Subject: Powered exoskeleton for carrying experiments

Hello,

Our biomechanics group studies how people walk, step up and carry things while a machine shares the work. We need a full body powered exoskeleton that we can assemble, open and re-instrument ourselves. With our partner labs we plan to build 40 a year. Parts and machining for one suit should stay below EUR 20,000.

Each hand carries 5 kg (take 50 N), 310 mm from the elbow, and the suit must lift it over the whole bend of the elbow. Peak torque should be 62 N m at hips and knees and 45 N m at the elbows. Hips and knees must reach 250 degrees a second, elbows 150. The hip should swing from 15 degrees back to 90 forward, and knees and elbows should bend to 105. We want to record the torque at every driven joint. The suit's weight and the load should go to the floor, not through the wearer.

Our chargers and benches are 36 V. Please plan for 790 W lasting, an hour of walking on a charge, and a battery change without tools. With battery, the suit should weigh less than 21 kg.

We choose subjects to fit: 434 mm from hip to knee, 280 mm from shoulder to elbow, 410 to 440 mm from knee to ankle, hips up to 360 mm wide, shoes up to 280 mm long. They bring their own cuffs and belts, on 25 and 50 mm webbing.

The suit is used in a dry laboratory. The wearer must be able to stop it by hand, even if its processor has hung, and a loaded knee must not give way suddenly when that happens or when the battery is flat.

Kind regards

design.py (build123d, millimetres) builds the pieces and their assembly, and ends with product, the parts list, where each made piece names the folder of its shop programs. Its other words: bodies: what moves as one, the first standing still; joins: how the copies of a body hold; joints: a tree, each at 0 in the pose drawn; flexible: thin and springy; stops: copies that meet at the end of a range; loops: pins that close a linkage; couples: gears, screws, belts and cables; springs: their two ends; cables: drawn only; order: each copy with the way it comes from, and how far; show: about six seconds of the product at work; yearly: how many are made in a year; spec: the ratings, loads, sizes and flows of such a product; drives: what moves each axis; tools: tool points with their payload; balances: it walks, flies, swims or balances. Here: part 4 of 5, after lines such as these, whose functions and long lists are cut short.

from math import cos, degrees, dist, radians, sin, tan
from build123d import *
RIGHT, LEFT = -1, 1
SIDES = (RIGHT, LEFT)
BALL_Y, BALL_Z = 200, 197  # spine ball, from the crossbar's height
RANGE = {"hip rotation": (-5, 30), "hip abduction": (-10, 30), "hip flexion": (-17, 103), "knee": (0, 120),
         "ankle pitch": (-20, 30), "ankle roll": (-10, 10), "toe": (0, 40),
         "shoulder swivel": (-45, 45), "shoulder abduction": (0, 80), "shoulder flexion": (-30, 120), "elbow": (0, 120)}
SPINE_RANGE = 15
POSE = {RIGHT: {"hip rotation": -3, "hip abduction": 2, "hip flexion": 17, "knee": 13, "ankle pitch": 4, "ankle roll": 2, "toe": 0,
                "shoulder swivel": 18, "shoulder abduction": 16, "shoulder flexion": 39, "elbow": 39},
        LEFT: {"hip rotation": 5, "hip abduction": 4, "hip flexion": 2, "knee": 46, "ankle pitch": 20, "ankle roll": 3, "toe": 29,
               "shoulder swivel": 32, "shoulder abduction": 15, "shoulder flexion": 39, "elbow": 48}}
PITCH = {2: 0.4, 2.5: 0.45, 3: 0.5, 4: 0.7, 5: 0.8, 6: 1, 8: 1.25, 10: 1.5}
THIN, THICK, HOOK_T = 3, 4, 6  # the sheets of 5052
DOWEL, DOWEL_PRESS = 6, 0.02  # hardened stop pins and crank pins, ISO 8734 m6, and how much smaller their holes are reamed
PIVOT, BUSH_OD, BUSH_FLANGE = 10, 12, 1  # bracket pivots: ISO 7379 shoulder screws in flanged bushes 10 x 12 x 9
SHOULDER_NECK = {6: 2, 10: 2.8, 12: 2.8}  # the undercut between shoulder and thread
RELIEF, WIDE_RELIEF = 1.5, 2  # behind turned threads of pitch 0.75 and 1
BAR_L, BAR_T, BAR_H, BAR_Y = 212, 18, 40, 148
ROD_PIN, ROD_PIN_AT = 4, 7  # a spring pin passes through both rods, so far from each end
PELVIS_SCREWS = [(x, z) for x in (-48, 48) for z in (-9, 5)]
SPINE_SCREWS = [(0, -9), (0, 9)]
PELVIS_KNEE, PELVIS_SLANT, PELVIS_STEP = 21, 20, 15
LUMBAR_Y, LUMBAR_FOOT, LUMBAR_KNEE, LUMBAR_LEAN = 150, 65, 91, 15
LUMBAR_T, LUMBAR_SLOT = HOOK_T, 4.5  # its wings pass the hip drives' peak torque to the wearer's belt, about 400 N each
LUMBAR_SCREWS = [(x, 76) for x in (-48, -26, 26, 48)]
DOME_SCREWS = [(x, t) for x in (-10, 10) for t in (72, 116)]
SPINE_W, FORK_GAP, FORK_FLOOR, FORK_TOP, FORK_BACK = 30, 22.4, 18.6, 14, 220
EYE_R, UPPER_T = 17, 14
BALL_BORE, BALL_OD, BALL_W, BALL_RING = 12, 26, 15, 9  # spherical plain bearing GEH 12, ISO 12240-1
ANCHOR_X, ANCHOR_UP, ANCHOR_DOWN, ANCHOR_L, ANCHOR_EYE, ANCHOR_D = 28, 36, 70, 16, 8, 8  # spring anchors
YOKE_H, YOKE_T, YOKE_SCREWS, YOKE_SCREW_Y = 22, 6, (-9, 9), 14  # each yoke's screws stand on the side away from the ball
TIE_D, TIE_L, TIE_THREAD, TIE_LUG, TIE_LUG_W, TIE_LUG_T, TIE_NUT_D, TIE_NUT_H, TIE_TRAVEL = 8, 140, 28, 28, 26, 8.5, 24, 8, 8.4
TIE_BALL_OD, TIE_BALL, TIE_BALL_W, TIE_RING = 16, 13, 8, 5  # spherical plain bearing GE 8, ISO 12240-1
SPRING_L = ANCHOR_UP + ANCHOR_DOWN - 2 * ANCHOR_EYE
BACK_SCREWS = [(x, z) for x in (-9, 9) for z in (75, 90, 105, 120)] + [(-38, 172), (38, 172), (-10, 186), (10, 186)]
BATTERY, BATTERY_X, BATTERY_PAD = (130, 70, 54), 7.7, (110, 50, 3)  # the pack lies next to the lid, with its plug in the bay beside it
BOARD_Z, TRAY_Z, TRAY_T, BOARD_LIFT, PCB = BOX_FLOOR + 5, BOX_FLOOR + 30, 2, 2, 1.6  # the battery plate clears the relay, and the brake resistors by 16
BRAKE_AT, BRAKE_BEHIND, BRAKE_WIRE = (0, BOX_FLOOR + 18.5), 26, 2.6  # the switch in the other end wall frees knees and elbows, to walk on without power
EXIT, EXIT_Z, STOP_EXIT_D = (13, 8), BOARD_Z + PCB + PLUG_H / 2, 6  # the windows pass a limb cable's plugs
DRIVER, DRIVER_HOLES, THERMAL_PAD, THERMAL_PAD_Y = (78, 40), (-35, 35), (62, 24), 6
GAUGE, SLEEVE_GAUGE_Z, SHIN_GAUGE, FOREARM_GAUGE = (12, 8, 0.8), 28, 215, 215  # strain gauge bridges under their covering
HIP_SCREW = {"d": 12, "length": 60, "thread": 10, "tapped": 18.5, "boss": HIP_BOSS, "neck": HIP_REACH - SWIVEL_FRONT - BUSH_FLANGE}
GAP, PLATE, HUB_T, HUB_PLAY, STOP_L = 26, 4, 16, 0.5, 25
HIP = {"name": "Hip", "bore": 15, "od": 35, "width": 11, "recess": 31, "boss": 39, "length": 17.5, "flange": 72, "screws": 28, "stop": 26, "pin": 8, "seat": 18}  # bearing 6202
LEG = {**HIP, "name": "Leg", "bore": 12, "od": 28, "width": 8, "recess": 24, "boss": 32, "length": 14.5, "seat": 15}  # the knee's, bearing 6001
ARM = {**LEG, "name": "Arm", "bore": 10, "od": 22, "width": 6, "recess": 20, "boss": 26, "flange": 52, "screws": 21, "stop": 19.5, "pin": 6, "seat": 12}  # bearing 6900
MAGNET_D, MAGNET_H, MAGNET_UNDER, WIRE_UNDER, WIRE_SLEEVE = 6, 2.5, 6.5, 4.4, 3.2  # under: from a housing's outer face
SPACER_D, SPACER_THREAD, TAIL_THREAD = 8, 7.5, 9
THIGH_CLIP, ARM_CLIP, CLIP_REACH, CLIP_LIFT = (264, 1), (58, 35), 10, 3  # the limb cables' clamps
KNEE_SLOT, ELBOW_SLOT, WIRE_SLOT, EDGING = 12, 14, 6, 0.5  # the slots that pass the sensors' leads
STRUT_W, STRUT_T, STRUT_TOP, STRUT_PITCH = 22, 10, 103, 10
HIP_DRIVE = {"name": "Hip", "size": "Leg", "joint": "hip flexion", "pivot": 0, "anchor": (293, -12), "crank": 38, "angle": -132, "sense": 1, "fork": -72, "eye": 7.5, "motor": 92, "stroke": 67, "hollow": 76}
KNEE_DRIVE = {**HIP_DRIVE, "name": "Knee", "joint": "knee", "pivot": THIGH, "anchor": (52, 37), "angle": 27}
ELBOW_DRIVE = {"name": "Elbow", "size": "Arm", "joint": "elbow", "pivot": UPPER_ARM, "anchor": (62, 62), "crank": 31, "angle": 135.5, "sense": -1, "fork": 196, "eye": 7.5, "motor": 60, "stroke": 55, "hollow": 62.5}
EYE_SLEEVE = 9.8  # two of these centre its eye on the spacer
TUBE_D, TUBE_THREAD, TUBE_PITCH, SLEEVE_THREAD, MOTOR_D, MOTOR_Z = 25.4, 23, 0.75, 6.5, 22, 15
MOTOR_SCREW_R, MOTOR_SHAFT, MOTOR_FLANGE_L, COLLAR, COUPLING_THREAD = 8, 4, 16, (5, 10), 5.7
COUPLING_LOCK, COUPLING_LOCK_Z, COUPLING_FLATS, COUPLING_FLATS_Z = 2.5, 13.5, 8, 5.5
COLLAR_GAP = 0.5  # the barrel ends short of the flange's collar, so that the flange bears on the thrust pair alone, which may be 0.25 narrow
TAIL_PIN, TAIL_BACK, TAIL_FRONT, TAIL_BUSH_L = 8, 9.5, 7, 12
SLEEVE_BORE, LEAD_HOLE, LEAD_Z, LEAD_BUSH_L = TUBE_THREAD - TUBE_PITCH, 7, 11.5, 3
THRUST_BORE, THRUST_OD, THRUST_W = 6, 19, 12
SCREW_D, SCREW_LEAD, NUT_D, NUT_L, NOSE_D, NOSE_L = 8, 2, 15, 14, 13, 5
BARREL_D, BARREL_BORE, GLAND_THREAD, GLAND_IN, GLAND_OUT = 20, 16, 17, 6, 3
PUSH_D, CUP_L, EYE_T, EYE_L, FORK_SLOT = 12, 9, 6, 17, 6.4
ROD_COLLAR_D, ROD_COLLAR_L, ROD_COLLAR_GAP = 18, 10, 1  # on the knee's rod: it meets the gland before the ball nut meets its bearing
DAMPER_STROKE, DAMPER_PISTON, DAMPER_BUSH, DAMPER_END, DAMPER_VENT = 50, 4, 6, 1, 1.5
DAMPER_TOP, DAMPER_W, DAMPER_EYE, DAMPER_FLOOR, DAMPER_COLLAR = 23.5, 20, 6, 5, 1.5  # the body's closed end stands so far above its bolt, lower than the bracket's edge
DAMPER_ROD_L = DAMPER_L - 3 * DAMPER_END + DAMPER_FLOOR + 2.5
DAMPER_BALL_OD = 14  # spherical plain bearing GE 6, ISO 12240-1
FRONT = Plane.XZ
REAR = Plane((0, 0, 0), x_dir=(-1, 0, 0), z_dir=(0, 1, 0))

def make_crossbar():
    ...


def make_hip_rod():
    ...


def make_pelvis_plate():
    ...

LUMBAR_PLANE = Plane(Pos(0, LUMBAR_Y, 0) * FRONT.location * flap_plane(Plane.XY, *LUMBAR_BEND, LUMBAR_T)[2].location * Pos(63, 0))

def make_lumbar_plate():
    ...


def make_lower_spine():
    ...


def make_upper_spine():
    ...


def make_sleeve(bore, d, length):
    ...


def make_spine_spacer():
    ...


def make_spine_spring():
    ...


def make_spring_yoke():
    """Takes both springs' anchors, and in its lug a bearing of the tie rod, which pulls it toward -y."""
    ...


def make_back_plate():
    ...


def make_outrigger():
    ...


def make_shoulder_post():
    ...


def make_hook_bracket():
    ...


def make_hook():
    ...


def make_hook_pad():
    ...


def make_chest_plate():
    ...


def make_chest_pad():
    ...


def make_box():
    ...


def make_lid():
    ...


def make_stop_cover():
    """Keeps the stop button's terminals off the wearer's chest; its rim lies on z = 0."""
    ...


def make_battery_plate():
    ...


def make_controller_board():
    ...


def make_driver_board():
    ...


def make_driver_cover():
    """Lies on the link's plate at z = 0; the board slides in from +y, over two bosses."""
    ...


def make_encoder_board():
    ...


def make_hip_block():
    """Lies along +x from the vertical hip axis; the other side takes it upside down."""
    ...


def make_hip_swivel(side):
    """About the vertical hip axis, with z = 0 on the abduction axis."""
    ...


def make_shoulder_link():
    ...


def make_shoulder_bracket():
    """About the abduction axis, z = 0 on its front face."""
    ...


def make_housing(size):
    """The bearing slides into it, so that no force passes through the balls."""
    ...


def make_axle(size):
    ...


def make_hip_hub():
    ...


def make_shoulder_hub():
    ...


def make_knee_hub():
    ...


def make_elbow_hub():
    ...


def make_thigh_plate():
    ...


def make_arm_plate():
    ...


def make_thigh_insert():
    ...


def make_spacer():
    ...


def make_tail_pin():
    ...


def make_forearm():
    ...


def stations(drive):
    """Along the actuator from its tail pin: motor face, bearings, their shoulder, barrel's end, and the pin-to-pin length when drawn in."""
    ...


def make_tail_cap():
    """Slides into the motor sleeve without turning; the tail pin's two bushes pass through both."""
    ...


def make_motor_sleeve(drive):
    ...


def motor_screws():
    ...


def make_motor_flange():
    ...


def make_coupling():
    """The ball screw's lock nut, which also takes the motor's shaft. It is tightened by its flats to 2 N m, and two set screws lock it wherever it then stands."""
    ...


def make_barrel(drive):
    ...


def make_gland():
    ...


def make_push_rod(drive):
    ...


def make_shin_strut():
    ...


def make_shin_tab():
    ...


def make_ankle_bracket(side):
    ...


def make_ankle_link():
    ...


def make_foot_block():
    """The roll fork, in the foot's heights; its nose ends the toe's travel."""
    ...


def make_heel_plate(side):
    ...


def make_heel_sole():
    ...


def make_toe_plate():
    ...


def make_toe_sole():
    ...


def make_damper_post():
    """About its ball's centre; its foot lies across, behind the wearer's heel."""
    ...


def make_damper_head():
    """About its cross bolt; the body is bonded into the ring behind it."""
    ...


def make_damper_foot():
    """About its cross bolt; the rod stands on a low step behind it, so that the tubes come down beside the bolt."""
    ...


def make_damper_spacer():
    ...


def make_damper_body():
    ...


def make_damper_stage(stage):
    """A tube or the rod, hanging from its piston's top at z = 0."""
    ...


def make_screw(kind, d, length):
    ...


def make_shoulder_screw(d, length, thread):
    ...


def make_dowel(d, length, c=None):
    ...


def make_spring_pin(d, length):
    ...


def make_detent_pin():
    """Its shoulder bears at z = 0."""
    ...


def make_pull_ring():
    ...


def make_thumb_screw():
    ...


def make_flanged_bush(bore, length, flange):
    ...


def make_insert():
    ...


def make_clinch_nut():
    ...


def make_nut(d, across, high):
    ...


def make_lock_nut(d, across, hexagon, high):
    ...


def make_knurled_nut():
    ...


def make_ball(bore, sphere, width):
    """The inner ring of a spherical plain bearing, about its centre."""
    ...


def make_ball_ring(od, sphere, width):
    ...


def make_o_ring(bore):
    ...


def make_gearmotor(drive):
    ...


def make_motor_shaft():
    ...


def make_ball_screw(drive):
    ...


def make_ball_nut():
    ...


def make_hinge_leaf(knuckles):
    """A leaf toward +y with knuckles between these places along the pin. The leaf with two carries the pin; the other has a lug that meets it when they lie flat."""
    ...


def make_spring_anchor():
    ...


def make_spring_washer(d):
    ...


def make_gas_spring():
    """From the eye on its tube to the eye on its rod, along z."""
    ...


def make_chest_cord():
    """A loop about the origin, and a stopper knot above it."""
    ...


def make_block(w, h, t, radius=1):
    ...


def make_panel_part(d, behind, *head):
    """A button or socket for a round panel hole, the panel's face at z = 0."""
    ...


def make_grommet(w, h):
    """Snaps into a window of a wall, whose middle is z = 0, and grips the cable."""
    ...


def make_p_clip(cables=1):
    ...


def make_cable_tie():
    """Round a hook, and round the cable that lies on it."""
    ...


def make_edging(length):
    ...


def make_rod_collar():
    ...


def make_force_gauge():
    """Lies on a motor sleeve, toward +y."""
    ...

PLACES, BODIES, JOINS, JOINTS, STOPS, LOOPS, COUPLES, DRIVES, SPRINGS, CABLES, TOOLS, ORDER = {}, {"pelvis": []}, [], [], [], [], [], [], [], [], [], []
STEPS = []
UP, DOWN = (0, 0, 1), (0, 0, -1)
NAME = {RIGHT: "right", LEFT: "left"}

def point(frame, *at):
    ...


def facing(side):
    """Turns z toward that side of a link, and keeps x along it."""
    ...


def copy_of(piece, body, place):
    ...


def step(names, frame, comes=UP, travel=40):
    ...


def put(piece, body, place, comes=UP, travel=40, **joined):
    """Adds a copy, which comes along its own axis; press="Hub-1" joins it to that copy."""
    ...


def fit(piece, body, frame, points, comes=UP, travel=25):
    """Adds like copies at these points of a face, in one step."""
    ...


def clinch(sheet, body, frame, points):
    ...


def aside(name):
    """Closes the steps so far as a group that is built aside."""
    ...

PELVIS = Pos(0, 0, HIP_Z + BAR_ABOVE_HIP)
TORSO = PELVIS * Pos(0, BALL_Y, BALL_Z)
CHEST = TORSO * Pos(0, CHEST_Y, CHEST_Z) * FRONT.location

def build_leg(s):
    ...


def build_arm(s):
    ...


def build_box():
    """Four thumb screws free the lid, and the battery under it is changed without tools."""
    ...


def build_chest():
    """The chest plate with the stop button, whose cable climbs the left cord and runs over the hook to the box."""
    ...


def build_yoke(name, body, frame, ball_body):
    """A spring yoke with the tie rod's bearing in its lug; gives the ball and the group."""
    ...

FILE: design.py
def screw_yoke(group, body, frame):
    step(group, frame)
    fit("Screw M5x16", body, frame * Pos(0, 0, YOKE_T), [(x, YOKE_SCREW_Y) for x in YOKE_SCREWS])


def build():
    legs, arms, box, chest_group = [build_leg(s) for s in SIDES], [build_arm(s) for s in SIDES], build_box(), build_chest()
    rear, tie = TORSO * REAR.offset(UPPER_T / 2).location, TORSO * Pos(0, UPPER_T / 2 + TIE_LUG)
    top_yoke, low_yoke = rear * Pos(0, ANCHOR_UP), rear * Rot(0, 0, 180) * Pos(0, ANCHOR_DOWN)
    top_ball, top_group = build_yoke("upper yoke", "torso", top_yoke, "tie rod guide")
    low_ball, low_group = build_yoke("lower yoke", "pelvis", low_yoke, "tie rod")
    upper = put("Upper spine", "torso", TORSO * FRONT.offset(-UPPER_T / 2).location)
    step(rings := [copy_of("Spine bearing ring", "torso", ball := TORSO * FRONT.location), copy_of("Spine bearing ball", "pelvis", ball)], ball)
    JOINS.append([rings[0], upper, "press"])
    put("Back plate", "torso", back := TORSO * FRONT.offset(UPPER_T / 2).location)
    fit("Screw M4x10", "torso", back * Pos(0, 0, THIN), BACK_SCREWS)
    for onto_back, _ in arms:
        onto_back()
    box()
    screw_yoke(top_group, "torso", top_yoke)
    for side in SIDES:
        put("Spine spacer", "pelvis", ball * facing(side) * Pos(0, 0, BALL_W / 2))
    back_group = aside("upper back")

    plate = put("Pelvis plate", "pelvis", front := PELVIS * FRONT.offset(BAR_T / 2 - BAR_Y).location)
    clinch(plate, "pelvis", front * Pos(0, 0, -PELVIS_STEP) * facing(-1), [(x, -z) for x, z in LUMBAR_SCREWS])
    plate_group = aside("pelvis plate")

    put("Crossbar", "pelvis", PELVIS * Pos(0, BAR_Y))
    step(plate_group, front)
    fit("Screw M5x16", "pelvis", front * Pos(0, 0, THICK), PELVIS_SCREWS)
    lower = put("Lower spine", "pelvis", PELVIS, (0, 1, 0))
    fit("Screw M6x30", "pelvis", PELVIS * REAR.offset(BAR_Y + BAR_T / 2 + 15).location, SPINE_SCREWS, travel=40)
    put("Lumbar plate", "pelvis", lumbar := PELVIS * FRONT.offset(-LUMBAR_Y).location)
    fit("Screw M5x16", "pelvis", lumbar * Pos(0, 0, LUMBAR_T), LUMBAR_SCREWS)
    fit("Screw M4x12", "pelvis", PELVIS * LUMBAR_PLANE.location * Pos(0, 0, LUMBAR_T), DOME_SCREWS)
    screw_yoke(low_group, "pelvis", low_yoke)
    step(back_group, TORSO, UP, 60)
    put("Dowel 12x40", "pelvis", PELVIS * Pos(0, 0, BALL_Z) * REAR.offset(FORK_BACK - 39).location, travel=50, press=lower)
    put("Tie rod", "tie rod", tie * Pos(0, 0, -ANCHOR_DOWN - TIE_BALL_W / 2) * facing(-1), travel=TIE_L + 5, glue=low_ball)
    nut = put("Lean nut", "lean nut", over := tie * Pos(0, 0, ANCHOR_UP + TIE_BALL_W / 2 + TIE_TRAVEL), travel=25)
    keeper = put("Lock nut M8", "tie rod", over * Pos(0, 0, TIE_NUT_H), travel=15)
    for s in SIDES:
        spring = put("Spine spring", "pelvis", coil := TORSO * Pos(s * ANCHOR_X, UPPER_T / 2 + YOKE_T + ANCHOR_L, ANCHOR_EYE - ANCHOR_DOWN) * Rot(0, 0, 90), (1, 0, 0))
        SPRINGS.append({"copy": spring, "from": ["pelvis", point(coil, 0, 0, 0)], "to": ["torso", point(coil, 0, 0, SPRING_L)]})
    for onto_pelvis in legs:
        onto_pelvis()
    step(chest_group, CHEST)
    for _, onto_post in arms:
        onto_post()
    JOINTS.insert(0, {"name": "spine", "type": "ball", "on": "pelvis", "moves": "torso", "at": point(TORSO, 0, 0, 0), "axis": list(UP),
                      "range": {k: [-SPINE_RANGE, SPINE_RANGE] for k in ("tilt", "lean", "turn")}})
    top, low = (point(tie, 0, 0, z) for z in (ANCHOR_UP, -ANCHOR_DOWN))
    turns = 360 * TIE_TRAVEL / PITCH[TIE_D]
    JOINTS.extend([{"name": "tie rod ball", "type": "ball", "on": "pelvis", "moves": "tie rod", "at": low, "axis": list(UP)},
                   {"name": "tie rod slide", "type": "slide", "on": "tie rod", "moves": "tie rod guide", "at": top, "axis": list(UP)},
                   {"name": "lean stop", "type": "screw", "on": "tie rod", "moves": "lean nut", "at": top, "axis": list(DOWN), "pitch": PITCH[TIE_D], "range": [0, turns]}])
    STOPS.extend({"joint": "lean stop", "at": at, "between": [nut, other]} for at, other in ((0, keeper), (turns, top_ball)))
    LOOPS.append({"between": ["tie rod guide", "torso"], "type": "ball", "at": top, "axis": list(UP)})
    ORDER.extend(STEPS)


build()

if __name__ == "__main__":
    assembly = Compound(children=[
        *[place * piece for piece in [make_crossbar()] for place in PLACES["Crossbar"]],  # Crossbar
        *[place * piece for piece in [make_hip_rod()] for place in PLACES["Hip rod"]],  # Hip rod
        *[place * piece for piece in [make_pelvis_plate()] for place in PLACES["Pelvis plate"]],  # Pelvis plate
        *[place * piece for piece in [make_lumbar_plate()] for place in PLACES["Lumbar plate"]],  # Lumbar plate
        *[place * piece for piece in [make_lower_spine()] for place in PLACES["Lower spine"]],  # Lower spine
        *[place * piece for piece in [make_upper_spine()] for place in PLACES["Upper spine"]],  # Upper spine
        *[place * piece for piece in [make_spine_spacer()] for place in PLACES["Spine spacer"]],  # Spine spacer
        *[place * piece for piece in [make_spine_spring()] for place in PLACES["Spine spring"]],  # Spine spring
        *[place * piece for piece in [make_spring_yoke()] for place in PLACES["Spring yoke"]],  # Spring yoke
        *[place * piece for piece in [make_back_plate()] for place in PLACES["Back plate"]],  # Back plate
        *[place * piece for piece in [make_outrigger()] for place in PLACES["Outrigger"]],  # Outrigger
        *[place * piece for piece in [make_shoulder_post()] for place in PLACES["Shoulder post"]],  # Shoulder post
        *[place * piece for piece in [make_hook_bracket()] for place in PLACES["Hook bracket"]],  # Hook bracket
        *[place * piece for piece in [make_hook()] for place in PLACES["Hook"]],  # Hook
        *[place * piece for piece in [make_hook_pad()] for place in PLACES["Hook pad"]],  # Hook pad
        *[place * piece for piece in [make_chest_plate()] for place in PLACES["Chest plate"]],  # Chest plate
        *[place * piece for piece in [make_chest_pad()] for place in PLACES["Chest pad"]],  # Chest pad
        *[place * piece for piece in [make_box()] for place in PLACES["Electronics box"]],  # Electronics box
        *[place * piece for piece in [make_lid()] for place in PLACES["Lid"]],  # Lid
        *[place * piece for piece in [make_stop_cover()] for place in PLACES["Stop cover"]],  # Stop cover
        *[place * piece for piece in [make_battery_plate()] for place in PLACES["Battery plate"]],  # Battery plate
        *[place * piece for piece in [make_controller_board()] for place in PLACES["Controller board"]],  # Controller board
        *[place * piece for piece in [make_driver_board()] for place in PLACES["Driver board"]],  # Driver board
        *[place * piece for piece in [make_driver_cover()] for place in PLACES["Driver cover"]],  # Driver cover
        *[place * piece for piece in [make_encoder_board()] for place in PLACES["Encoder board"]],  # Encoder board
        *[place * piece for piece in [make_hip_block()] for place in PLACES["Hip block"]],  # Hip block
        *[place * piece for piece in [make_hip_swivel(LEFT)] for place in PLACES["Hip swivel left"]],  # Hip swivel left
        *[place * piece for piece in [make_hip_swivel(RIGHT)] for place in PLACES["Hip swivel right"]],  # Hip swivel right
        *[place * piece for piece in [make_shoulder_link()] for place in PLACES["Shoulder link"]],  # Shoulder link
        *[place * piece for piece in [make_shoulder_bracket()] for place in PLACES["Shoulder bracket"]],  # Shoulder bracket
        *[place * piece for piece in [make_housing(HIP)] for place in PLACES["Hip housing"]],  # Hip housing
        *[place * piece for piece in [make_housing(LEG)] for place in PLACES["Leg housing"]],  # Leg housing
        *[place * piece for piece in [make_housing(ARM)] for place in PLACES["Arm housing"]],  # Arm housing
        *[place * piece for piece in [make_axle(HIP)] for place in PLACES["Hip axle"]],  # Hip axle
        *[place * piece for piece in [make_axle(LEG)] for place in PLACES["Leg axle"]],  # Leg axle
        *[place * piece for piece in [make_axle(ARM)] for place in PLACES["Arm axle"]],  # Arm axle
        *[place * piece for piece in [make_hip_hub()] for place in PLACES["Hip hub"]],  # Hip hub
        *[place * piece for piece in [make_shoulder_hub()] for place in PLACES["Shoulder hub"]],  # Shoulder hub
        *[place * piece for piece in [make_knee_hub()] for place in PLACES["Knee hub"]],  # Knee hub
        *[place * piece for piece in [make_elbow_hub()] for place in PLACES["Elbow hub"]],  # Elbow hub
        *[place * piece for piece in [make_thigh_plate()] for place in PLACES["Thigh plate"]],  # Thigh plate
        *[place * piece for piece in [make_arm_plate()] for place in PLACES["Arm plate"]],  # Arm plate
        *[place * piece for piece in [make_thigh_insert()] for place in PLACES["Thigh insert"]],  # Thigh insert
        *[place * piece for piece in [make_spacer()] for place in PLACES["Spacer"]],  # Spacer
        *[place * piece for piece in [make_tail_pin()] for place in PLACES["Tail pin"]],  # Tail pin
        *[place * piece for piece in [make_forearm()] for place in PLACES["Forearm"]],  # Forearm
        *[place * piece for piece in [make_tail_cap()] for place in PLACES["Tail cap"]],  # Tail cap
        *[place * piece for piece in [make_motor_sleeve(KNEE_DRIVE)] for place in PLACES["Hip motor sleeve"]],  # Hip motor sleeve
        *[place * piece for piece in [make_barrel(KNEE_DRIVE)] for place in PLACES["Hip barrel"]],  # Hip barrel
        *[place * piece for piece in [make_push_rod(HIP_DRIVE)] for place in PLACES["Hip push rod"]],  # Hip push rod
        *[place * piece for piece in [make_motor_sleeve(KNEE_DRIVE)] for place in PLACES["Knee motor sleeve"]],  # Knee motor sleeve
        *[place * piece for piece in [make_motor_sleeve(ELBOW_DRIVE)] for place in PLACES["Elbow motor sleeve"]],  # Elbow motor sleeve
        *[place * piece for piece in [make_motor_flange()] for place in PLACES["Motor flange"]],  # Motor flange
        *[place * piece for piece in [make_coupling()] for place in PLACES["Coupling"]],  # Coupling
        *[place * piece for piece in [make_barrel(KNEE_DRIVE)] for place in PLACES["Knee barrel"]],  # Knee barrel
        *[place * piece for piece in [make_barrel(ELBOW_DRIVE)] for place in PLACES["Elbow barrel"]],  # Elbow barrel
        *[place * piece for piece in [make_gland()] for place in PLACES["Gland"]],  # Gland
        *[place * piece for piece in [make_push_rod(KNEE_DRIVE)] for place in PLACES["Knee push rod"]],  # Knee push rod
        *[place * piece for piece in [make_push_rod(ELBOW_DRIVE)] for place in PLACES["Elbow push rod"]],  # Elbow push rod
        *[place * piece for piece in [make_shin_strut()] for place in PLACES["Shin strut"]],  # Shin strut
        *[place * piece for piece in [make_shin_tab()] for place in PLACES["Shin tab"]],  # Shin tab
        *[place * piece for piece in [make_ankle_bracket(LEFT)] for place in PLACES["Ankle bracket left"]],  # Ankle bracket left
        *[place * piece for piece in [make_ankle_bracket(RIGHT)] for place in PLACES["Ankle bracket right"]],  # Ankle bracket right
        *[place * piece for piece in [make_ankle_link()] for place in PLACES["Ankle link"]],  # Ankle link
        *[place * piece for piece in [make_foot_block()] for place in PLACES["Foot block"]],  # Foot block
        *[place * piece for piece in [make_heel_plate(LEFT)] for place in PLACES["Heel plate left"]],  # Heel plate left
        *[place * piece for piece in [make_heel_plate(RIGHT)] for place in PLACES["Heel plate right"]],  # Heel plate right
        *[place * piece for piece in [make_heel_sole()] for place in PLACES["Heel sole"]],  # Heel sole
        *[place * piece for piece in [make_toe_plate()] for place in PLACES["Toe plate"]],  # Toe plate
        *[place * piece for piece in [make_toe_sole()] for place in PLACES["Toe sole"]],  # Toe sole
        *[place * piece for piece in [make_damper_post()] for place in PLACES["Damper post"]],  # Damper post
        *[place * piece for piece in [make_damper_head()] for place in PLACES["Damper head"]],  # Damper head
        *[place * piece for piece in [make_damper_foot()] for place in PLACES["Damper foot"]],  # Damper foot
        *[place * piece for piece in [make_damper_body()] for place in PLACES["Damper body"]],  # Damper body
        *[place * piece for piece in [make_damper_stage("Damper outer tube")] for place in PLACES["Damper outer tube"]],  # Damper outer tube
        *[place * piece for piece in [make_damper_stage("Damper inner tube")] for place in PLACES["Damper inner tube"]],  # Damper inner tube
        *[place * piece for piece in [make_damper_stage("Damper rod")] for place in PLACES["Damper rod"]],  # Damper rod

        *[place * piece for piece in [make_damper_spacer()] for place in PLACES["Damper spacer"]],  # Damper spacer
        *[place * piece for piece in [make_gearmotor(KNEE_DRIVE)] for place in PLACES["Leg motor"]],  # Leg motor
        *[place * piece for piece in [make_motor_shaft()] for place in PLACES["Leg motor shaft"]],  # Leg motor shaft
        *[place * piece for piece in [make_ball_screw(KNEE_DRIVE)] for place in PLACES["Leg ball screw"]],  # Leg ball screw
        *[place * piece for piece in [make_ball_nut()] for place in PLACES["Leg ball nut"]],  # Leg ball nut
        *[place * piece for piece in [make_gearmotor(ELBOW_DRIVE)] for place in PLACES["Arm motor"]],  # Arm motor
        *[place * piece for piece in [make_motor_shaft()] for place in PLACES["Arm motor shaft"]],  # Arm motor shaft
        *[place * piece for piece in [make_ball_screw(ELBOW_DRIVE)] for place in PLACES["Arm ball screw"]],  # Arm ball screw
        *[place * piece for piece in [make_ball_nut()] for place in PLACES["Arm ball nut"]],  # Arm ball nut
        *[place * piece for piece in [make_sleeve(10.2, THRUST_OD, THRUST_W)] for place in PLACES["Thrust bearing outer ring"]],  # Thrust bearing outer ring
        *[place * piece for piece in [make_sleeve(THRUST_BORE, 10, THRUST_W)] for place in PLACES["Thrust bearing inner ring"]],  # Thrust bearing inner ring
        *[place * piece for piece in [make_sleeve(21.6, HIP["od"], HIP["width"])] for place in PLACES["Hip bearing outer ring"]],  # Hip bearing outer ring
        *[place * piece for piece in [make_sleeve(HIP["bore"], 21.4, HIP["width"])] for place in PLACES["Hip bearing inner ring"]],  # Hip bearing inner ring
        *[place * piece for piece in [make_sleeve(17.3, LEG["od"], LEG["width"])] for place in PLACES["Leg bearing outer ring"]],  # Leg bearing outer ring
        *[place * piece for piece in [make_sleeve(LEG["bore"], 17.1, LEG["width"])] for place in PLACES["Leg bearing inner ring"]],  # Leg bearing inner ring
        *[place * piece for piece in [make_sleeve(14, ARM["od"], ARM["width"])] for place in PLACES["Arm bearing outer ring"]],  # Arm bearing outer ring
        *[place * piece for piece in [make_sleeve(ARM["bore"], 13.8, ARM["width"])] for place in PLACES["Arm bearing inner ring"]],  # Arm bearing inner ring
        *[place * piece for piece in [make_ball_ring(BALL_OD, 22, BALL_RING)] for place in PLACES["Spine bearing ring"]],  # Spine bearing ring
        *[place * piece for piece in [make_ball(BALL_BORE, 22, BALL_W)] for place in PLACES["Spine bearing ball"]],  # Spine bearing ball
        *[place * piece for piece in [make_ball_ring(TIE_BALL_OD, TIE_BALL, TIE_RING)] for place in PLACES["Tie rod bearing ring"]],  # Tie rod bearing ring
        *[place * piece for piece in [make_ball(TIE_D + 0.04, TIE_BALL, TIE_BALL_W)] for place in PLACES["Tie rod bearing ball"]],  # Tie rod bearing ball
        *[place * piece for piece in [make_screw("ISO4762", TIE_D, TIE_L)] for place in PLACES["Tie rod"]],  # Tie rod
        *[place * piece for piece in [make_knurled_nut()] for place in PLACES["Lean nut"]],  # Lean nut
        *[place * piece for piece in [make_ball_ring(DAMPER_BALL_OD, 10, 4)] for place in PLACES["Damper bearing ring"]],  # Damper bearing ring
        *[place * piece for piece in [make_ball(6, 10, 6)] for place in PLACES["Damper bearing ball"]],  # Damper bearing ball
        *[place * piece for piece in [make_flanged_bush(PIVOT, 9, 18)] for place in PLACES["Flanged bush 10"]],  # Flanged bush 10
        *[place * piece for piece in [make_flanged_bush(DOWEL, 8, 12)] for place in PLACES["Flanged bush 6"]],  # Flanged bush 6
        *[place * piece for piece in [make_sleeve(PIVOT + 0.04, BUSH_OD, STRUT_T)] for place in PLACES["Bush 10x10"]],  # Bush 10x10
        *[place * piece for piece in [make_sleeve(TAIL_PIN + 0.02, TAIL_PIN + 2, TAIL_BUSH_L)] for place in PLACES["Bush 8x12"]],  # Bush 8x12
        *[place * piece for piece in [make_sleeve(DOWEL + 0.04, DOWEL + 2, EYE_T)] for place in PLACES["Bush 6x6"]],  # Bush 6x6
        *[place * piece for piece in [make_sleeve(12.04, 14, DAMPER_BUSH)] for place in PLACES["Bush 12x6"]],  # Bush 12x6
        *[place * piece for piece in [make_sleeve(8.04, 10, DAMPER_BUSH)] for place in PLACES["Bush 8x6"]],  # Bush 8x6
        *[place * piece for piece in [make_sleeve(4.04, 5.5, DAMPER_BUSH)] for place in PLACES["Bush 4x6"]],  # Bush 4x6
        *[place * piece for piece in [make_sleeve(PIVOT + 0.2, 18, 1.5)] for place in PLACES["Thrust washer"]],  # Thrust washer
        *[place * piece for piece in [make_spring_washer(10)] for place in PLACES["Spring washer 10"]],  # Spring washer 10
        *[place * piece for piece in [make_spring_washer(12)] for place in PLACES["Spring washer 12"]],  # Spring washer 12
        *[place * piece for piece in [make_gas_spring()] for place in PLACES["Gas spring"]],  # Gas spring
        *[place * piece for piece in [make_detent_pin()] for place in PLACES["Shoulder lock pin"]],  # Shoulder lock pin
        *[place * piece for piece in [make_pull_ring()] for place in PLACES["Shoulder lock ring"]],  # Shoulder lock ring
        *[place * piece for piece in [make_chest_cord()] for place in PLACES["Chest cord"]],  # Chest cord
        *[place * piece for piece in [make_o_ring(12.5)] for place in PLACES["O-ring 12.5"]],  # O-ring 12.5
        *[place * piece for piece in [make_o_ring(8.5)] for place in PLACES["O-ring 8.5"]],  # O-ring 8.5
        *[place * piece for piece in [make_o_ring(4)] for place in PLACES["O-ring 4"]],  # O-ring 4
        *[place * piece for piece in [make_dowel(MAGNET_D, MAGNET_H, 0.15)] for place in PLACES["Encoder magnet"]],  # Encoder magnet
        *[place * piece for piece in [make_force_gauge()] for place in PLACES["Force gauge"]],  # Force gauge
        *[place * piece for piece in [make_block(*GAUGE)] for place in PLACES["Load gauge"]],  # Load gauge
        *[place * piece for piece in [make_shoulder_screw(6, 12, 9.5)] for place in PLACES["Shoulder screw 6x12"]],  # Shoulder screw 6x12
        *[place * piece for piece in [make_shoulder_screw(10, 25, 13)] for place in PLACES["Shoulder screw 10x25"]],  # Shoulder screw 10x25
        *[place * piece for piece in [make_shoulder_screw(10, 40, 13)] for place in PLACES["Shoulder screw 10x40"]],  # Shoulder screw 10x40
        *[place * piece for piece in [make_shoulder_screw(10, 50, 13)] for place in PLACES["Shoulder screw 10x50"]],  # Shoulder screw 10x50
        *[place * piece for piece in [make_shoulder_screw(12, 60, 16)] for place in PLACES["Shoulder screw 12x60"]],  # Shoulder screw 12x60
        *[place * piece for piece in [make_lock_nut(3, 5.5, 2.4, 4)] for place in PLACES["Lock nut M3"]],  # Lock nut M3
        *[place * piece for piece in [make_lock_nut(5, 8, 4.7, 6.2)] for place in PLACES["Lock nut M5"]],  # Lock nut M5
        *[place * piece for piece in [make_lock_nut(6, 10, 5.2, 7)] for place in PLACES["Lock nut M6"]],  # Lock nut M6
        *[place * piece for piece in [make_lock_nut(8, 13, 6.8, 9.2)] for place in PLACES["Lock nut M8"]],  # Lock nut M8
        *[place * piece for piece in [make_sleeve(5.3, 10, 1)] for place in PLACES["Washer M5"]],  # Washer M5
        *[place * piece for piece in [make_sleeve(8.4, 16, 1.6)] for place in PLACES["Washer M8"]],  # Washer M8
        *[place * piece for piece in [make_flanged_bush(HIP_SCREW["d"], 12, 20)] for place in PLACES["Flanged bush 12"]],  # Flanged bush 12
        *[place * piece for piece in [make_sleeve(SPACER_D + 0.2, 11, EYE_SLEEVE)] for place in PLACES["Eye sleeve"]],  # Eye sleeve
        *[place * piece for piece in [make_rod_collar()] for place in PLACES["Rod collar"]],  # Rod collar
        *[place * piece for piece in [make_block(*BATTERY_PAD)] for place in PLACES["Battery pad"]],  # Battery pad
        *[place * piece for piece in [make_insert()] for place in PLACES["Insert M3"]],  # Insert M3
        *[place * piece for piece in [make_clinch_nut()] for place in PLACES["Clinch nut M5"]],  # Clinch nut M5
        *[place * piece for piece in [make_sleeve(2.3, WIRE_SLEEVE - 0.04, 4.5)] for place in PLACES["Lead sleeve"]],  # Lead sleeve
        *[place * piece for piece in [make_sleeve(6.3, LEAD_HOLE - 0.04, LEAD_BUSH_L)] for place in PLACES["Motor lead bush"]],  # Motor lead bush
        *[place * piece for piece in [make_edging(KNEE_SLOT)] for place in PLACES["Knee slot edging"]],  # Knee slot edging
        *[place * piece for piece in [make_edging(ELBOW_SLOT)] for place in PLACES["Elbow slot edging"]],  # Elbow slot edging
        *[place * piece for piece in [make_grommet(*EXIT)] for place in PLACES["Limb cable grommet"]],  # Limb cable grommet
        *[place * piece for piece in [make_grommet(STOP_EXIT_D, STOP_EXIT_D)] for place in PLACES["Stop cable grommet"]],  # Stop cable grommet
        *[place * piece for piece in [make_sleeve(4.2, 8, CLIP_LIFT)] for place in PLACES["Clip spacer"]],  # Clip spacer
        *[place * piece for piece in [make_block(*THERMAL_PAD, BOARD_LIFT)] for place in PLACES["Thermal pad"]],  # Thermal pad
        *[place * piece for piece in [make_hinge_leaf([(-40, -13.4), (13.4, 40)])] for place in PLACES["Toe hinge fixed leaf"]],  # Toe hinge fixed leaf
        *[place * piece for piece in [make_hinge_leaf([(-13.3, 13.3)])] for place in PLACES["Toe hinge moving leaf"]],  # Toe hinge moving leaf
        *[place * piece for piece in [make_spring_anchor()] for place in PLACES["Spring anchor"]],  # Spring anchor
        *[place * piece for piece in [make_p_clip()] for place in PLACES["P-clip"]],  # P-clip
        *[place * piece for piece in [make_p_clip(2)] for place in PLACES["Twin P-clip"]],  # Twin P-clip
        *[place * piece for piece in [make_cable_tie()] for place in PLACES["Cable tie"]],  # Cable tie
        *[place * piece for piece in [make_block(*BATTERY)] for place in PLACES["Battery"]],  # Battery
        *[place * piece for piece in [make_panel_part(16, 19, (10.5, 0), (10.5, 9), (15, 10), (15, 16), (11, 20))] for place in PLACES["Stop button"]],  # Stop button
        *[place * piece for piece in [make_nut(16, 19, 4)] for place in PLACES["Stop button nut"]],  # Stop button nut
        *[place * piece for piece in [make_panel_part(12, 16, (7, 0), (7, 1.5), (4.5, 1.5), (4.5, 4))] for place in PLACES["Power button"]],  # Power button
        *[place * piece for piece in [make_nut(12, 14, 2)] for place in PLACES["Power button nut"]],  # Power button nut
        *[place * piece for piece in [make_panel_part(16, BRAKE_BEHIND, (9, 0), (9, 2), (6, 2), (6, 3))] for place in PLACES["Brake switch"]],  # Brake switch
        *[place * piece for piece in [make_nut(16, 19, 3)] for place in PLACES["Brake switch nut"]],  # Brake switch nut
        *[place * piece for piece in [make_panel_part(8, 13, (5, 0), (5, 2), (2.8, 2), (2.8, -7))] for place in PLACES["Charging socket"]],  # Charging socket
        *[place * piece for piece in [make_nut(8, 11, 2)] for place in PLACES["Charging socket nut"]],  # Charging socket nut
        *[place * piece for piece in [make_screw("ISO4762", 2, 12)] for place in PLACES["Cap screw M2x12"]],  # Cap screw M2x12
        *[place * piece for piece in [make_screw("ISO4762", 2, 3)] for place in PLACES["Cap screw M2x3"]],  # Cap screw M2x3
        *[place * piece for piece in [make_screw("ISO4762", 5, 16)] for place in PLACES["Cap screw M5x16"]],  # Cap screw M5x16
        *[place * piece for piece in [make_screw("ISO4762", 6, 60)] for place in PLACES["Cap screw M6x60"]],  # Cap screw M6x60
        *[place * piece for piece in [make_dowel(10, 40)] for place in PLACES["Dowel 10x40"]],  # Dowel 10x40
        *[place * piece for piece in [make_dowel(12, 40)] for place in PLACES["Dowel 12x40"]],  # Dowel 12x40
        *[place * piece for piece in [make_dowel(6, 16)] for place in PLACES["Dowel 6x16"]],  # Dowel 6x16
        *[place * piece for piece in [make_dowel(6, 18)] for place in PLACES["Dowel 6x18"]],  # Dowel 6x18
        *[place * piece for piece in [make_dowel(6, STOP_L)] for place in PLACES["Dowel 6x25"]],  # Dowel 6x25
        *[place * piece for piece in [make_dowel(6, 32)] for place in PLACES["Dowel 6x32"]],  # Dowel 6x32
        *[place * piece for piece in [make_dowel(6, 45)] for place in PLACES["Dowel 6x45"]],  # Dowel 6x45
        *[place * piece for piece in [make_dowel(8, 20)] for place in PLACES["Dowel 8x20"]],  # Dowel 8x20
        *[place * piece for piece in [make_dowel(8, STOP_L)] for place in PLACES["Dowel 8x25"]],  # Dowel 8x25
        *[place * piece for piece in [make_spring_pin(ROD_PIN, BAR_H)] for place in PLACES["Spring pin 4x40"]],  # Spring pin 4x40
        *[place * piece for piece in [make_screw("ISO7380", 3, 12)] for place in PLACES["Screw M3x12"]],  # Screw M3x12
        *[place * piece for piece in [make_screw("ISO7380", 3, 6)] for place in PLACES["Screw M3x6"]],  # Screw M3x6
        *[place * piece for piece in [make_screw("ISO7380", 3, 8)] for place in PLACES["Screw M3x8"]],  # Screw M3x8
        *[place * piece for piece in [make_screw("ISO7380", 4, 10)] for place in PLACES["Screw M4x10"]],  # Screw M4x10
        *[place * piece for piece in [make_screw("ISO7380", 4, 12)] for place in PLACES["Screw M4x12"]],  # Screw M4x12
        *[place * piece for piece in [make_screw("ISO7380", 4, 6)] for place in PLACES["Screw M4x6"]],  # Screw M4x6
        *[place * piece for piece in [make_screw("ISO7380", 4, 8)] for place in PLACES["Screw M4x8"]],  # Screw M4x8
        *[place * piece for piece in [make_screw("ISO7380", 5, 12)] for place in PLACES["Screw M5x12"]],  # Screw M5x12
        *[place * piece for piece in [make_screw("ISO7380", 5, 16)] for place in PLACES["Screw M5x16"]],  # Screw M5x16
        *[place * piece for piece in [make_screw("ISO7380", 5, 8)] for place in PLACES["Screw M5x8"]],  # Screw M5x8
        *[place * piece for piece in [make_screw("ISO7380", 6, 16)] for place in PLACES["Screw M6x16"]],  # Screw M6x16
        *[place * piece for piece in [make_screw("ISO7380", 6, 30)] for place in PLACES["Screw M6x30"]],  # Screw M6x30
        *[place * piece for piece in [make_screw("ISO4026", 3, 3)] for place in PLACES["Set screw M3x3"]],  # Set screw M3x3
        *[place * piece for piece in [make_screw("ISO4026", COUPLING_LOCK, 2)] for place in PLACES["Set screw M2.5x2"]],  # Set screw M2.5x2
        *[place * piece for piece in [make_screw("ISO10642", 4, 10)] for place in PLACES["Sunk screw M4x10"]],  # Sunk screw M4x10
        *[place * piece for piece in [make_screw("ISO10642", 3, 6)] for place in PLACES["Sunk screw M3x6"]],  # Sunk screw M3x6
        *[place * piece for piece in [make_thumb_screw()] for place in PLACES["Thumb screw M3x8"]],  # Thumb screw M3x8
    ])


def male(d, pitch, z0, z1, y=0, x=0):
    return {"male": True, "d": d, "pitch": pitch, "from": [x, y, z0], "to": [x, y, z1]}


def female(*sizes):
    return {**male(*sizes), "male": False}


def sleeve_threads(drive):
    end = stations(drive)[0] + COLLAR[0]
    return [female(TUBE_THREAD, TUBE_PITCH, end - SLEEVE_THREAD, end)]


def barrel_threads(drive):
    face, bearings, _, end, _ = stations(drive)
    return female(TUBE_THREAD, TUBE_PITCH, face + COLLAR[1] + COLLAR_GAP, bearings - COLLAR_GAP), female(GLAND_THREAD, 1, end - GLAND_IN - 0.5, end)


def dowel(d, length):
    return bought(f"hardened dowel pin {d} x {length}, ISO 8734 m6", "hardened steel", "steel", round(0.00616 * d * d * length, 1))


def shoulder_screw(d, length, m, thread, grams):
    return bought(f"shoulder screw {d} x {length}, M{m}, ISO 7379, 12.9", "alloy steel 12.9", "blackened steel", grams, male(m, PITCH[m], -thread, -SHOULDER_NECK[d]))


def made(folder, material, finish, *threads):
    return {"folder": folder, "material": material, "finish": finish, **({"threads": threads} if threads else {})}


def bought(name, material, finish, grams, *threads):
    return {"bought": name, "material": material, "finish": finish, "grams": grams, **({"threads": threads} if threads else {})}


SILVER, GREY, MID, SLATE, DARK, ORANGE, RED = (f"{colour} anodised aluminium" for colour in ("#e2e2e0", "#9a9a97", "#77777a", "#4d4b4c", "#2f2b2b", "#85471f", "#a8321c"))
LINED = "mild steel strip with sintered bronze and PTFE lining"
LEG_MOTOR = "brushless geared motor 22 mm, 36 V 180 W, 59 mN m, 29000 rpm, planetary 4.5:1, Hall sensors"
ARM_MOTOR = "brushless geared motor 22 mm, 36 V 140 W, 35 mN m, 38000 rpm, planetary 14:1, Hall sensors"
TOE_HINGE = "torque hinge 80 x 36 x 2, 0.5 N m, stops flat, stainless, 3 countersunk holes a leaf"
LOCK_PIN = "quick-release pin 5 x 30 with sprung ball and folding pull ring, stainless"
WORK = [((8, 1, -2), (0, 3, 0, 45, 20, 0, 26, 22, 12, 12, 30), (3, 2, 27, 22, 2, 1, 2, 28, 13, 55, 55)),
        ((-6, 2, 2), (9, 10, 64, 82, -4, 3, 2, 25, 15, 28, 10), (4, 3, 8, 20, 4, 2, 4, 26, 15, 28, 12)),
        ((2, -1, 1), (2, 4, 20, 24, 2, 1, 3, 8, 13, 36, 102), (6, 5, 14, 26, 6, 4, 6, 10, 12, 36, 102)),
        ((-2, -2, -1), (0, 3, 18, 16, 3, 3, 1, 12, 34, 98, 50), (4, 3, 9, 32, 12, 2, 14, 14, 34, 98, 50)),
        ((0, 0, 0), POSE[RIGHT].values(), POSE[LEFT].values())]


def angles(s, values):
    return {f"{NAME[s]} {joint}": value - POSE[s][joint] for joint, value in zip(RANGE, values)}


def shoulder_locks(drawn):
    return {"move": {f"{NAME[s]} shoulder lock": drawn for s in SIDES}, "seconds": 0.3}


product = {
    "name": "Full body powered exoskeleton",
    "yearly": 40,
    "pieces": {
        "Crossbar": made("crossbar", "aluminium 6061-T6", SILVER),
        "Hip rod": made("hip_rod", "alloy steel 42CrMo4", "nickel"),
        "Pelvis plate": made("pelvis_plate", "aluminium 5052-H32", DARK),
        "Lumbar plate": made("lumbar_plate", "aluminium 5052-H32", GREY),
        "Lower spine": made("lower_spine", "aluminium 6061-T6", DARK),
        "Upper spine": made("upper_spine", "aluminium 6061-T6", MID),
        "Spine spacer": made("spine_spacer", "stainless steel 303", "stainless steel"),
        "Spine spring": made("spine_spring", "spring steel", "blackened steel"),
        "Spring yoke": made("spring_yoke", "aluminium 7075-T6", DARK),
        "Back plate": made("back_plate", "aluminium 5052-H32", GREY),
        "Outrigger": made("outrigger", "aluminium 7075-T6", MID),
        "Shoulder post": made("shoulder_post", "aluminium 7075-T6", MID),
        "Hook bracket": made("hook_bracket", "aluminium 5052-H32", DARK),
        "Hook": made("hook", "aluminium 5052-H32", DARK),
        "Hook pad": made("hook_pad", "foam", "black foam"),
        "Chest plate": made("chest_plate", "aluminium 5052-H32", GREY),
        "Chest pad": made("chest_pad", "foam", "black foam"),
        "Electronics box": made("electronics_box", "PA12", "dark grey plastic"),
        "Lid": made("lid", "PA12", "dark grey plastic"),
        "Stop cover": made("stop_cover", "PA12", "dark grey plastic"),
        "Battery plate": made("battery_plate", "aluminium 5052-H32", "aluminium"),
        "Controller board": made("controller_board", "FR4", "green plastic"),
        "Driver board": made("driver_board", "FR4", "black plastic"),
        "Driver cover": made("driver_cover", "PA12", "dark grey plastic"),
        "Encoder board": made("encoder_board", "FR4", "green plastic"),
        "Hip block": made("hip_block", "aluminium 7075-T6", DARK),
        "Hip swivel left": made("hip_swivel_left", "aluminium 7075-T6", DARK),
        "Hip swivel right": made("hip_swivel_right", "aluminium 7075-T6", DARK),
        "Shoulder link": made("shoulder_link", "aluminium 7075-T6", DARK),
        "Shoulder bracket": made("shoulder_bracket", "aluminium 7075-T6", MID),
        "Hip housing": made("hip_housing", "aluminium 7075-T6", SILVER),
        "Leg housing": made("leg_housing", "aluminium 7075-T6", SILVER),
        "Arm housing": made("arm_housing", "aluminium 7075-T6", SILVER),
        "Hip axle": made("hip_axle", "stainless steel 303", "stainless steel"),
        "Leg axle": made("leg_axle", "stainless steel 303", "stainless steel"),
        "Arm axle": made("arm_axle", "stainless steel 303", "stainless steel"),
        "Hip hub": made("hip_hub", "aluminium 7075-T6", SILVER),
        "Shoulder hub": made("shoulder_hub", "aluminium 7075-T6", SILVER),
        "Knee hub": made("knee_hub", "aluminium 7075-T6", SLATE),
        "Elbow hub": made("elbow_hub", "aluminium 7075-T6", SLATE),
        "Thigh plate": made("thigh_plate", "aluminium 6061-T6", ORANGE),
        "Arm plate": made("arm_plate", "aluminium 6061-T6", DARK),
        "Thigh insert": made("thigh_insert", "acetal (POM)", "black plastic"),
        "Spacer": made("spacer", "aluminium 6061-T6", DARK),
        "Tail pin": made("tail_pin", "alloy steel 42CrMo4", "nickel"),
        "Forearm": made("forearm", "aluminium 7075-T6", SLATE),
        "Tail cap": made("tail_cap", "aluminium 7075-T6", DARK),
        "Hip motor sleeve": made("knee_motor_sleeve", "aluminium 7075-T6", DARK, *sleeve_threads(HIP_DRIVE)),
        "Hip barrel": made("knee_barrel", "aluminium 7075-T6", DARK, *barrel_threads(HIP_DRIVE)),
        "Hip push rod": made("hip_push_rod", "alloy steel 42CrMo4", "nickel", female(NOSE_D, 1, 0, NOSE_L + 0.3)),
        "Knee motor sleeve": made("knee_motor_sleeve", "aluminium 7075-T6", RED, *sleeve_threads(KNEE_DRIVE)),
        "Elbow motor sleeve": made("elbow_motor_sleeve", "aluminium 7075-T6", RED, *sleeve_threads(ELBOW_DRIVE)),
        "Motor flange": made("motor_flange", "aluminium 7075-T6", DARK, male(TUBE_THREAD, TUBE_PITCH, 0, COLLAR[0] - RELIEF), male(TUBE_THREAD, TUBE_PITCH, COLLAR[1] + RELIEF, MOTOR_FLANGE_L - 1.2)),
        "Coupling": made("coupling", "stainless steel 303", "stainless steel", female(6, 0.75, MOTOR_FLANGE_L - COUPLING_THREAD, MOTOR_FLANGE_L)),
        "Knee barrel": made("knee_barrel", "aluminium 7075-T6", RED, *barrel_threads(KNEE_DRIVE)),
        "Elbow barrel": made("elbow_barrel", "aluminium 7075-T6", RED, *barrel_threads(ELBOW_DRIVE)),
        "Gland": made("gland", "acetal (POM)", "black plastic", male(GLAND_THREAD, 1, -GLAND_IN, -WIDE_RELIEF)),
        "Knee push rod": made("knee_push_rod", "alloy steel 42CrMo4", "nickel", female(NOSE_D, 1, 0, NOSE_L + 0.3)),
        "Elbow push rod": made("elbow_push_rod", "alloy steel 42CrMo4", "nickel", female(NOSE_D, 1, 0, NOSE_L + 0.3)),
        "Shin strut": made("shin_strut", "aluminium 7075-T6", DARK),
        "Shin tab": made("shin_tab", "aluminium 5052-H32", DARK),
        "Ankle bracket left": made("ankle_bracket_left", "aluminium 5052-H32", SLATE),
        "Ankle bracket right": made("ankle_bracket_right", "aluminium 5052-H32", SLATE),
        "Ankle link": made("ankle_link", "aluminium 7075-T6", SLATE),
        "Foot block": made("foot_block", "aluminium 7075-T6", DARK),
        "Heel plate left": made("heel_plate_left", "aluminium 6061-T6", GREY),
        "Heel plate right": made("heel_plate_right", "aluminium 6061-T6", GREY),
        "Heel sole": made("heel_sole", "rubber", "black rubber"),
        "Toe plate": made("toe_plate", "aluminium 5052-H32", GREY),
        "Toe sole": made("toe_sole", "rubber", "black rubber"),
        "Damper post": made("damper_post", "aluminium 7075-T6", GREY),
        "Damper head": made("damper_head", "aluminium 6061-T6", GREY),
        "Damper foot": made("damper_foot", "aluminium 6061-T6", GREY),
        "Damper body": made("damper_body", "aluminium 6061-T6", RED),
        "Damper outer tube": made("damper_outer_tube", "stainless steel 303", "stainless steel"),
        "Damper inner tube": made("damper_inner_tube", "aluminium 7075-T6", SILVER),
        "Damper rod": made("damper_rod", "stainless steel 303", "stainless steel", male(4, PITCH[4], -DAMPER_ROD_L, DAMPER_FLOOR - DAMPER_ROD_L)),
        "Damper spacer": made("damper_spacer", "stainless steel 303", "stainless steel"),
        "Leg motor": bought(LEG_MOTOR, "steel", "blackened steel", 215, *[female(2, PITCH[2], -5, 0, y, x) for x, y in motor_screws()]),
        "Leg motor shaft": bought(LEG_MOTOR, "steel", "steel", 2),
        "Leg ball screw": bought("miniature ball screw 8 x 2, travel 67, 2.2 kN", "hardened steel", "steel", 36, male(6, 0.75, -THRUST_W - 4.5, -THRUST_W)),
        "Leg ball nut": bought("miniature ball screw 8 x 2, travel 67, 2.2 kN", "hardened steel", "steel", 16, male(NOSE_D, 1, 0, NOSE_L)),
        "Arm motor": bought(ARM_MOTOR, "steel", "blackened steel", 135, *[female(2, PITCH[2], -5, 0, y, x) for x, y in motor_screws()]),
        "Arm motor shaft": bought(ARM_MOTOR, "steel", "steel", 2),
        "Arm ball screw": bought("miniature ball screw 8 x 2, travel 55, 2.2 kN", "hardened steel", "steel", 32, male(6, 0.75, -THRUST_W - 4.5, -THRUST_W)),
        "Arm ball nut": bought("miniature ball screw 8 x 2, travel 55, 2.2 kN", "hardened steel", "steel", 16, male(NOSE_D, 1, 0, NOSE_L)),
        "Thrust bearing outer ring": bought("angular contact ball bearing pair 726 DB, 6 x 19 x 12", "bearing steel", "steel", 12),
        "Thrust bearing inner ring": bought("angular contact ball bearing pair 726 DB, 6 x 19 x 12", "bearing steel", "steel", 4),
        "Hip bearing outer ring": {"bought": "BEARING 6202"},
        "Hip bearing inner ring": {"bought": "BEARING 6202"},
        "Leg bearing outer ring": {"bought": "BEARING 6001"},
        "Leg bearing inner ring": {"bought": "BEARING 6001"},
        "Arm bearing outer ring": {"bought": "BEARING 6900"},
        "Arm bearing inner ring": {"bought": "BEARING 6900"},
        "Spine bearing ring": bought("spherical plain bearing GEH 12 C, 12 x 26 x 15", "bearing steel", "steel", 16),
        "Spine bearing ball": bought("spherical plain bearing GEH 12 C, 12 x 26 x 15", "bearing steel", "steel", 19),
        "Tie rod bearing ring": bought("spherical plain bearing GE 8 C, 8 x 16 x 8", "bearing steel", "steel", 3),
        "Tie rod bearing ball": bought("spherical plain bearing GE 8 C, 8 x 16 x 8", "bearing steel", "steel", 4),
        "Tie rod": bought("socket head cap screw M8 x 140, thread 28 long, ISO 4762, 12.9", "alloy steel 12.9", "blackened steel", 61, male(TIE_D, PITCH[TIE_D], -TIE_L, TIE_THREAD - TIE_L)),
        "Lean nut": bought("knurled thumb nut M8, 24 x 8, with nylon locking insert", "steel", "blackened steel", 20, female(TIE_D, PITCH[TIE_D], 0, TIE_NUT_H)),
        "Damper bearing ring": bought("spherical plain bearing GE 6 C, 6 x 14 x 6", "bearing steel", "steel", 2),
        "Damper bearing ball": bought("spherical plain bearing GE 6 C, 6 x 14 x 6", "bearing steel", "steel", 2),
        "Flanged bush 10": bought("flanged composite bush 10 x 12 x 9, flange 18", LINED, "tin-plated steel", 3.4),
        "Flanged bush 6": bought("flanged composite bush 6 x 8 x 8, flange 12", LINED, "tin-plated steel", 1.7),
        "Bush 10x10": bought("wrapped composite bush 10 x 12 x 10", LINED, "tin-plated steel", 2.5),
        "Bush 8x12": bought("wrapped composite bush 8 x 10 x 12", LINED, "tin-plated steel", 2.4),
        "Bush 6x6": bought("wrapped composite bush 6 x 8 x 6", LINED, "tin-plated steel", 1),
        "Bush 12x6": bought("wrapped composite bush 12 x 14 x 6", LINED, "tin-plated steel", 1.8),
        "Bush 8x6": bought("wrapped composite bush 8 x 10 x 6", LINED, "tin-plated steel", 1.2),
        "Bush 4x6": bought("wrapped composite bush 4 x 5.5 x 6", LINED, "tin-plated steel", 0.5),
        "Thrust washer": bought("ptfe washer 10.2 x 18 x 1.5", "PTFE", "white plastic", 0.6),
        "Spring washer 10": {**bought("curved spring washer 10.5 x 18 x 0.8, free height 2", "spring steel", "blackened steel", 1), "flexible": True},
        "Spring washer 12": {**bought("curved spring washer 12.5 x 20 x 0.8, free height 2", "spring steel", "blackened steel", 1), "flexible": True},
        "Gas spring": bought("gas spring 6/15, stroke 80, free length 245, 400 N, damped in extension to 0.08 m/s, with eyes", "steel", "black paint", 100),
        "Shoulder lock pin": bought(LOCK_PIN, "stainless steel 303", "stainless steel", 7),
        "Shoulder lock ring": bought(LOCK_PIN, "stainless steel 304", "stainless steel", 0.9),
        "Chest cord": {**bought("braided polyester cord 2 mm", "polyester cord", "light grey fabric", 0.6), "flexible": True},
        "O-ring 12.5": {"bought": "ORING 12.5x1"},
        "O-ring 8.5": {"bought": "ORING 8.5x1"},
        "O-ring 4": {"bought": "ORING 4x1"},
        "Encoder magnet": bought("encoder disc magnet 6 x 2.5, N35H, magnetised diametrically", "sintered neodymium", "nickel", 0.5),
        "Force gauge": bought("foil strain gauge, full bridge 1000 ohm, axial, 12 x 8, with covering and lead", "polyimide", "black plastic", 0.2),
        "Load gauge": bought("foil strain gauge, full bridge 1000 ohm, 12 x 8, with covering and lead", "polyimide", "black plastic", 0.2),
        "Shoulder screw 6x12": shoulder_screw(6, 12, 5, 9.5, 6),
        "Shoulder screw 10x25": shoulder_screw(10, 25, 8, 13, 30),
        "Shoulder screw 10x40": shoulder_screw(10, 40, 8, 13, 39),
        "Shoulder screw 10x50": shoulder_screw(10, 50, 8, 13, 45),
        "Shoulder screw 12x60": shoulder_screw(12, 60, 10, 16, 78),
        "Lock nut M3": {"bought": "ISO10511 M3"},
        "Lock nut M5": {"bought": "ISO7040 M5"},
        "Lock nut M6": {"bought": "ISO7040 M6"},
        "Lock nut M8": {"bought": "ISO7040 M8"},
        "Washer M5": {"bought": "ISO7089 M5"},
        "Washer M8": {"bought": "ISO7089 M8"},
        "Flanged bush 12": bought("flanged composite bush 12 x 14 x 12, flange 20", LINED, "tin-plated steel", 5),
        "Eye sleeve": bought("nylon spacer 8.2 x 11 x 9.8", "PA6", "black plastic", 0.5),
        "Rod collar": bought("slim shaft collar 12 x 18 x 10, tapped M3", "steel", "blackened steel", 11,
                             {**female(3, PITCH[3], 0, 0), "from": [PUSH_D / 2, 0, ROD_COLLAR_L / 2], "to": [ROD_COLLAR_D / 2, 0, ROD_COLLAR_L / 2]}),
        "Battery pad": bought("self-adhesive foam pad 110 x 50 x 3", "foam", "black foam", 2),
        "Insert M3": {"bought": "INSERT M3x5"},
        "Clinch nut M5": {"bought": "CLINCH M5"},
        "Lead sleeve": bought("nylon insulating bush 2.3 x 3.2 x 4.5", "PA6", "black plastic", 0.02),
        "Motor lead bush": bought("nylon insulating bush 6.3 x 7 x 3, slit", "PA6", "black plastic", 0.02),
        "Knee slot edging": bought("self-adhesive rubber edging strip 4 x 0.5, 30 long", "rubber EPDM", "black rubber", 0.1),
        "Elbow slot edging": bought("self-adhesive rubber edging strip 4 x 0.5, 34 long", "rubber EPDM", "black rubber", 0.1),
        "Limb cable grommet": bought("split rubber grommet and cord grip for a slot 13 x 8, wall 2.5, cable 5", "rubber EPDM", "black rubber", 0.5),
        "Stop cable grommet": bought("split rubber grommet and cord grip for a hole 6, wall 2.5, cable 4", "rubber EPDM", "black rubber", 0.2),
        "Clip spacer": bought("aluminium round spacer M4 x 3, plain, outside 8", "aluminium", "aluminium", 0.3),
        "Thermal pad": bought("thermal gap pad 62 x 24 x 2.5, fitted at 2, 3 W/mK, self-adhesive", "silicone", "grey rubber", 9),
        "Toe hinge fixed leaf": bought(TOE_HINGE, "stainless steel 304", "stainless steel", 32),
        "Toe hinge moving leaf": bought(TOE_HINGE, "stainless steel 304", "stainless steel", 23),
        "Spring anchor": bought("spring anchor post M8 x 20 with swivel eye", "steel", "blackened steel", 13, male(ANCHOR_D, PITCH[ANCHOR_D], -YOKE_T, 0)),
        "P-clip": bought("nylon P-clip for 5 mm cable, M4", "PA6", "black plastic", 0.6),
        "Twin P-clip": bought("nylon P-clip for two 5 mm cables, M4", "PA6", "black plastic", 0.8),
        "Cable tie": {**bought("nylon cable tie 100 x 2.5", "PA6", "black plastic", 0.2), "flexible": True},
        "Battery": bought("lithium-ion battery pack 10S2P 18650, 36 V 6 Ah, 40 A, with protection board, thermistor and XT60 plug", "cells in shrink sleeve", "blue plastic", 1000),
        "Stop button": bought("emergency stop button 16 mm, 30 mm head, short body, twist release, 2 NC, 3 A", "PA6", "red plastic", 13, male(16, 1, -8, 0)),
        "Stop button nut": bought("panel nut M16 x 1", "PA6", "black plastic", 1, female(16, 1, 0, 4)),
        "Power button": bought("latching push switch 12 mm, 48 V 2 A", "stainless steel 304", "stainless steel", 8, male(12, 0.75, -8, 0)),
        "Power button nut": bought("panel nut M12 x 0.75", "brass", "nickel", 1, female(12, 0.75, 0, 2)),
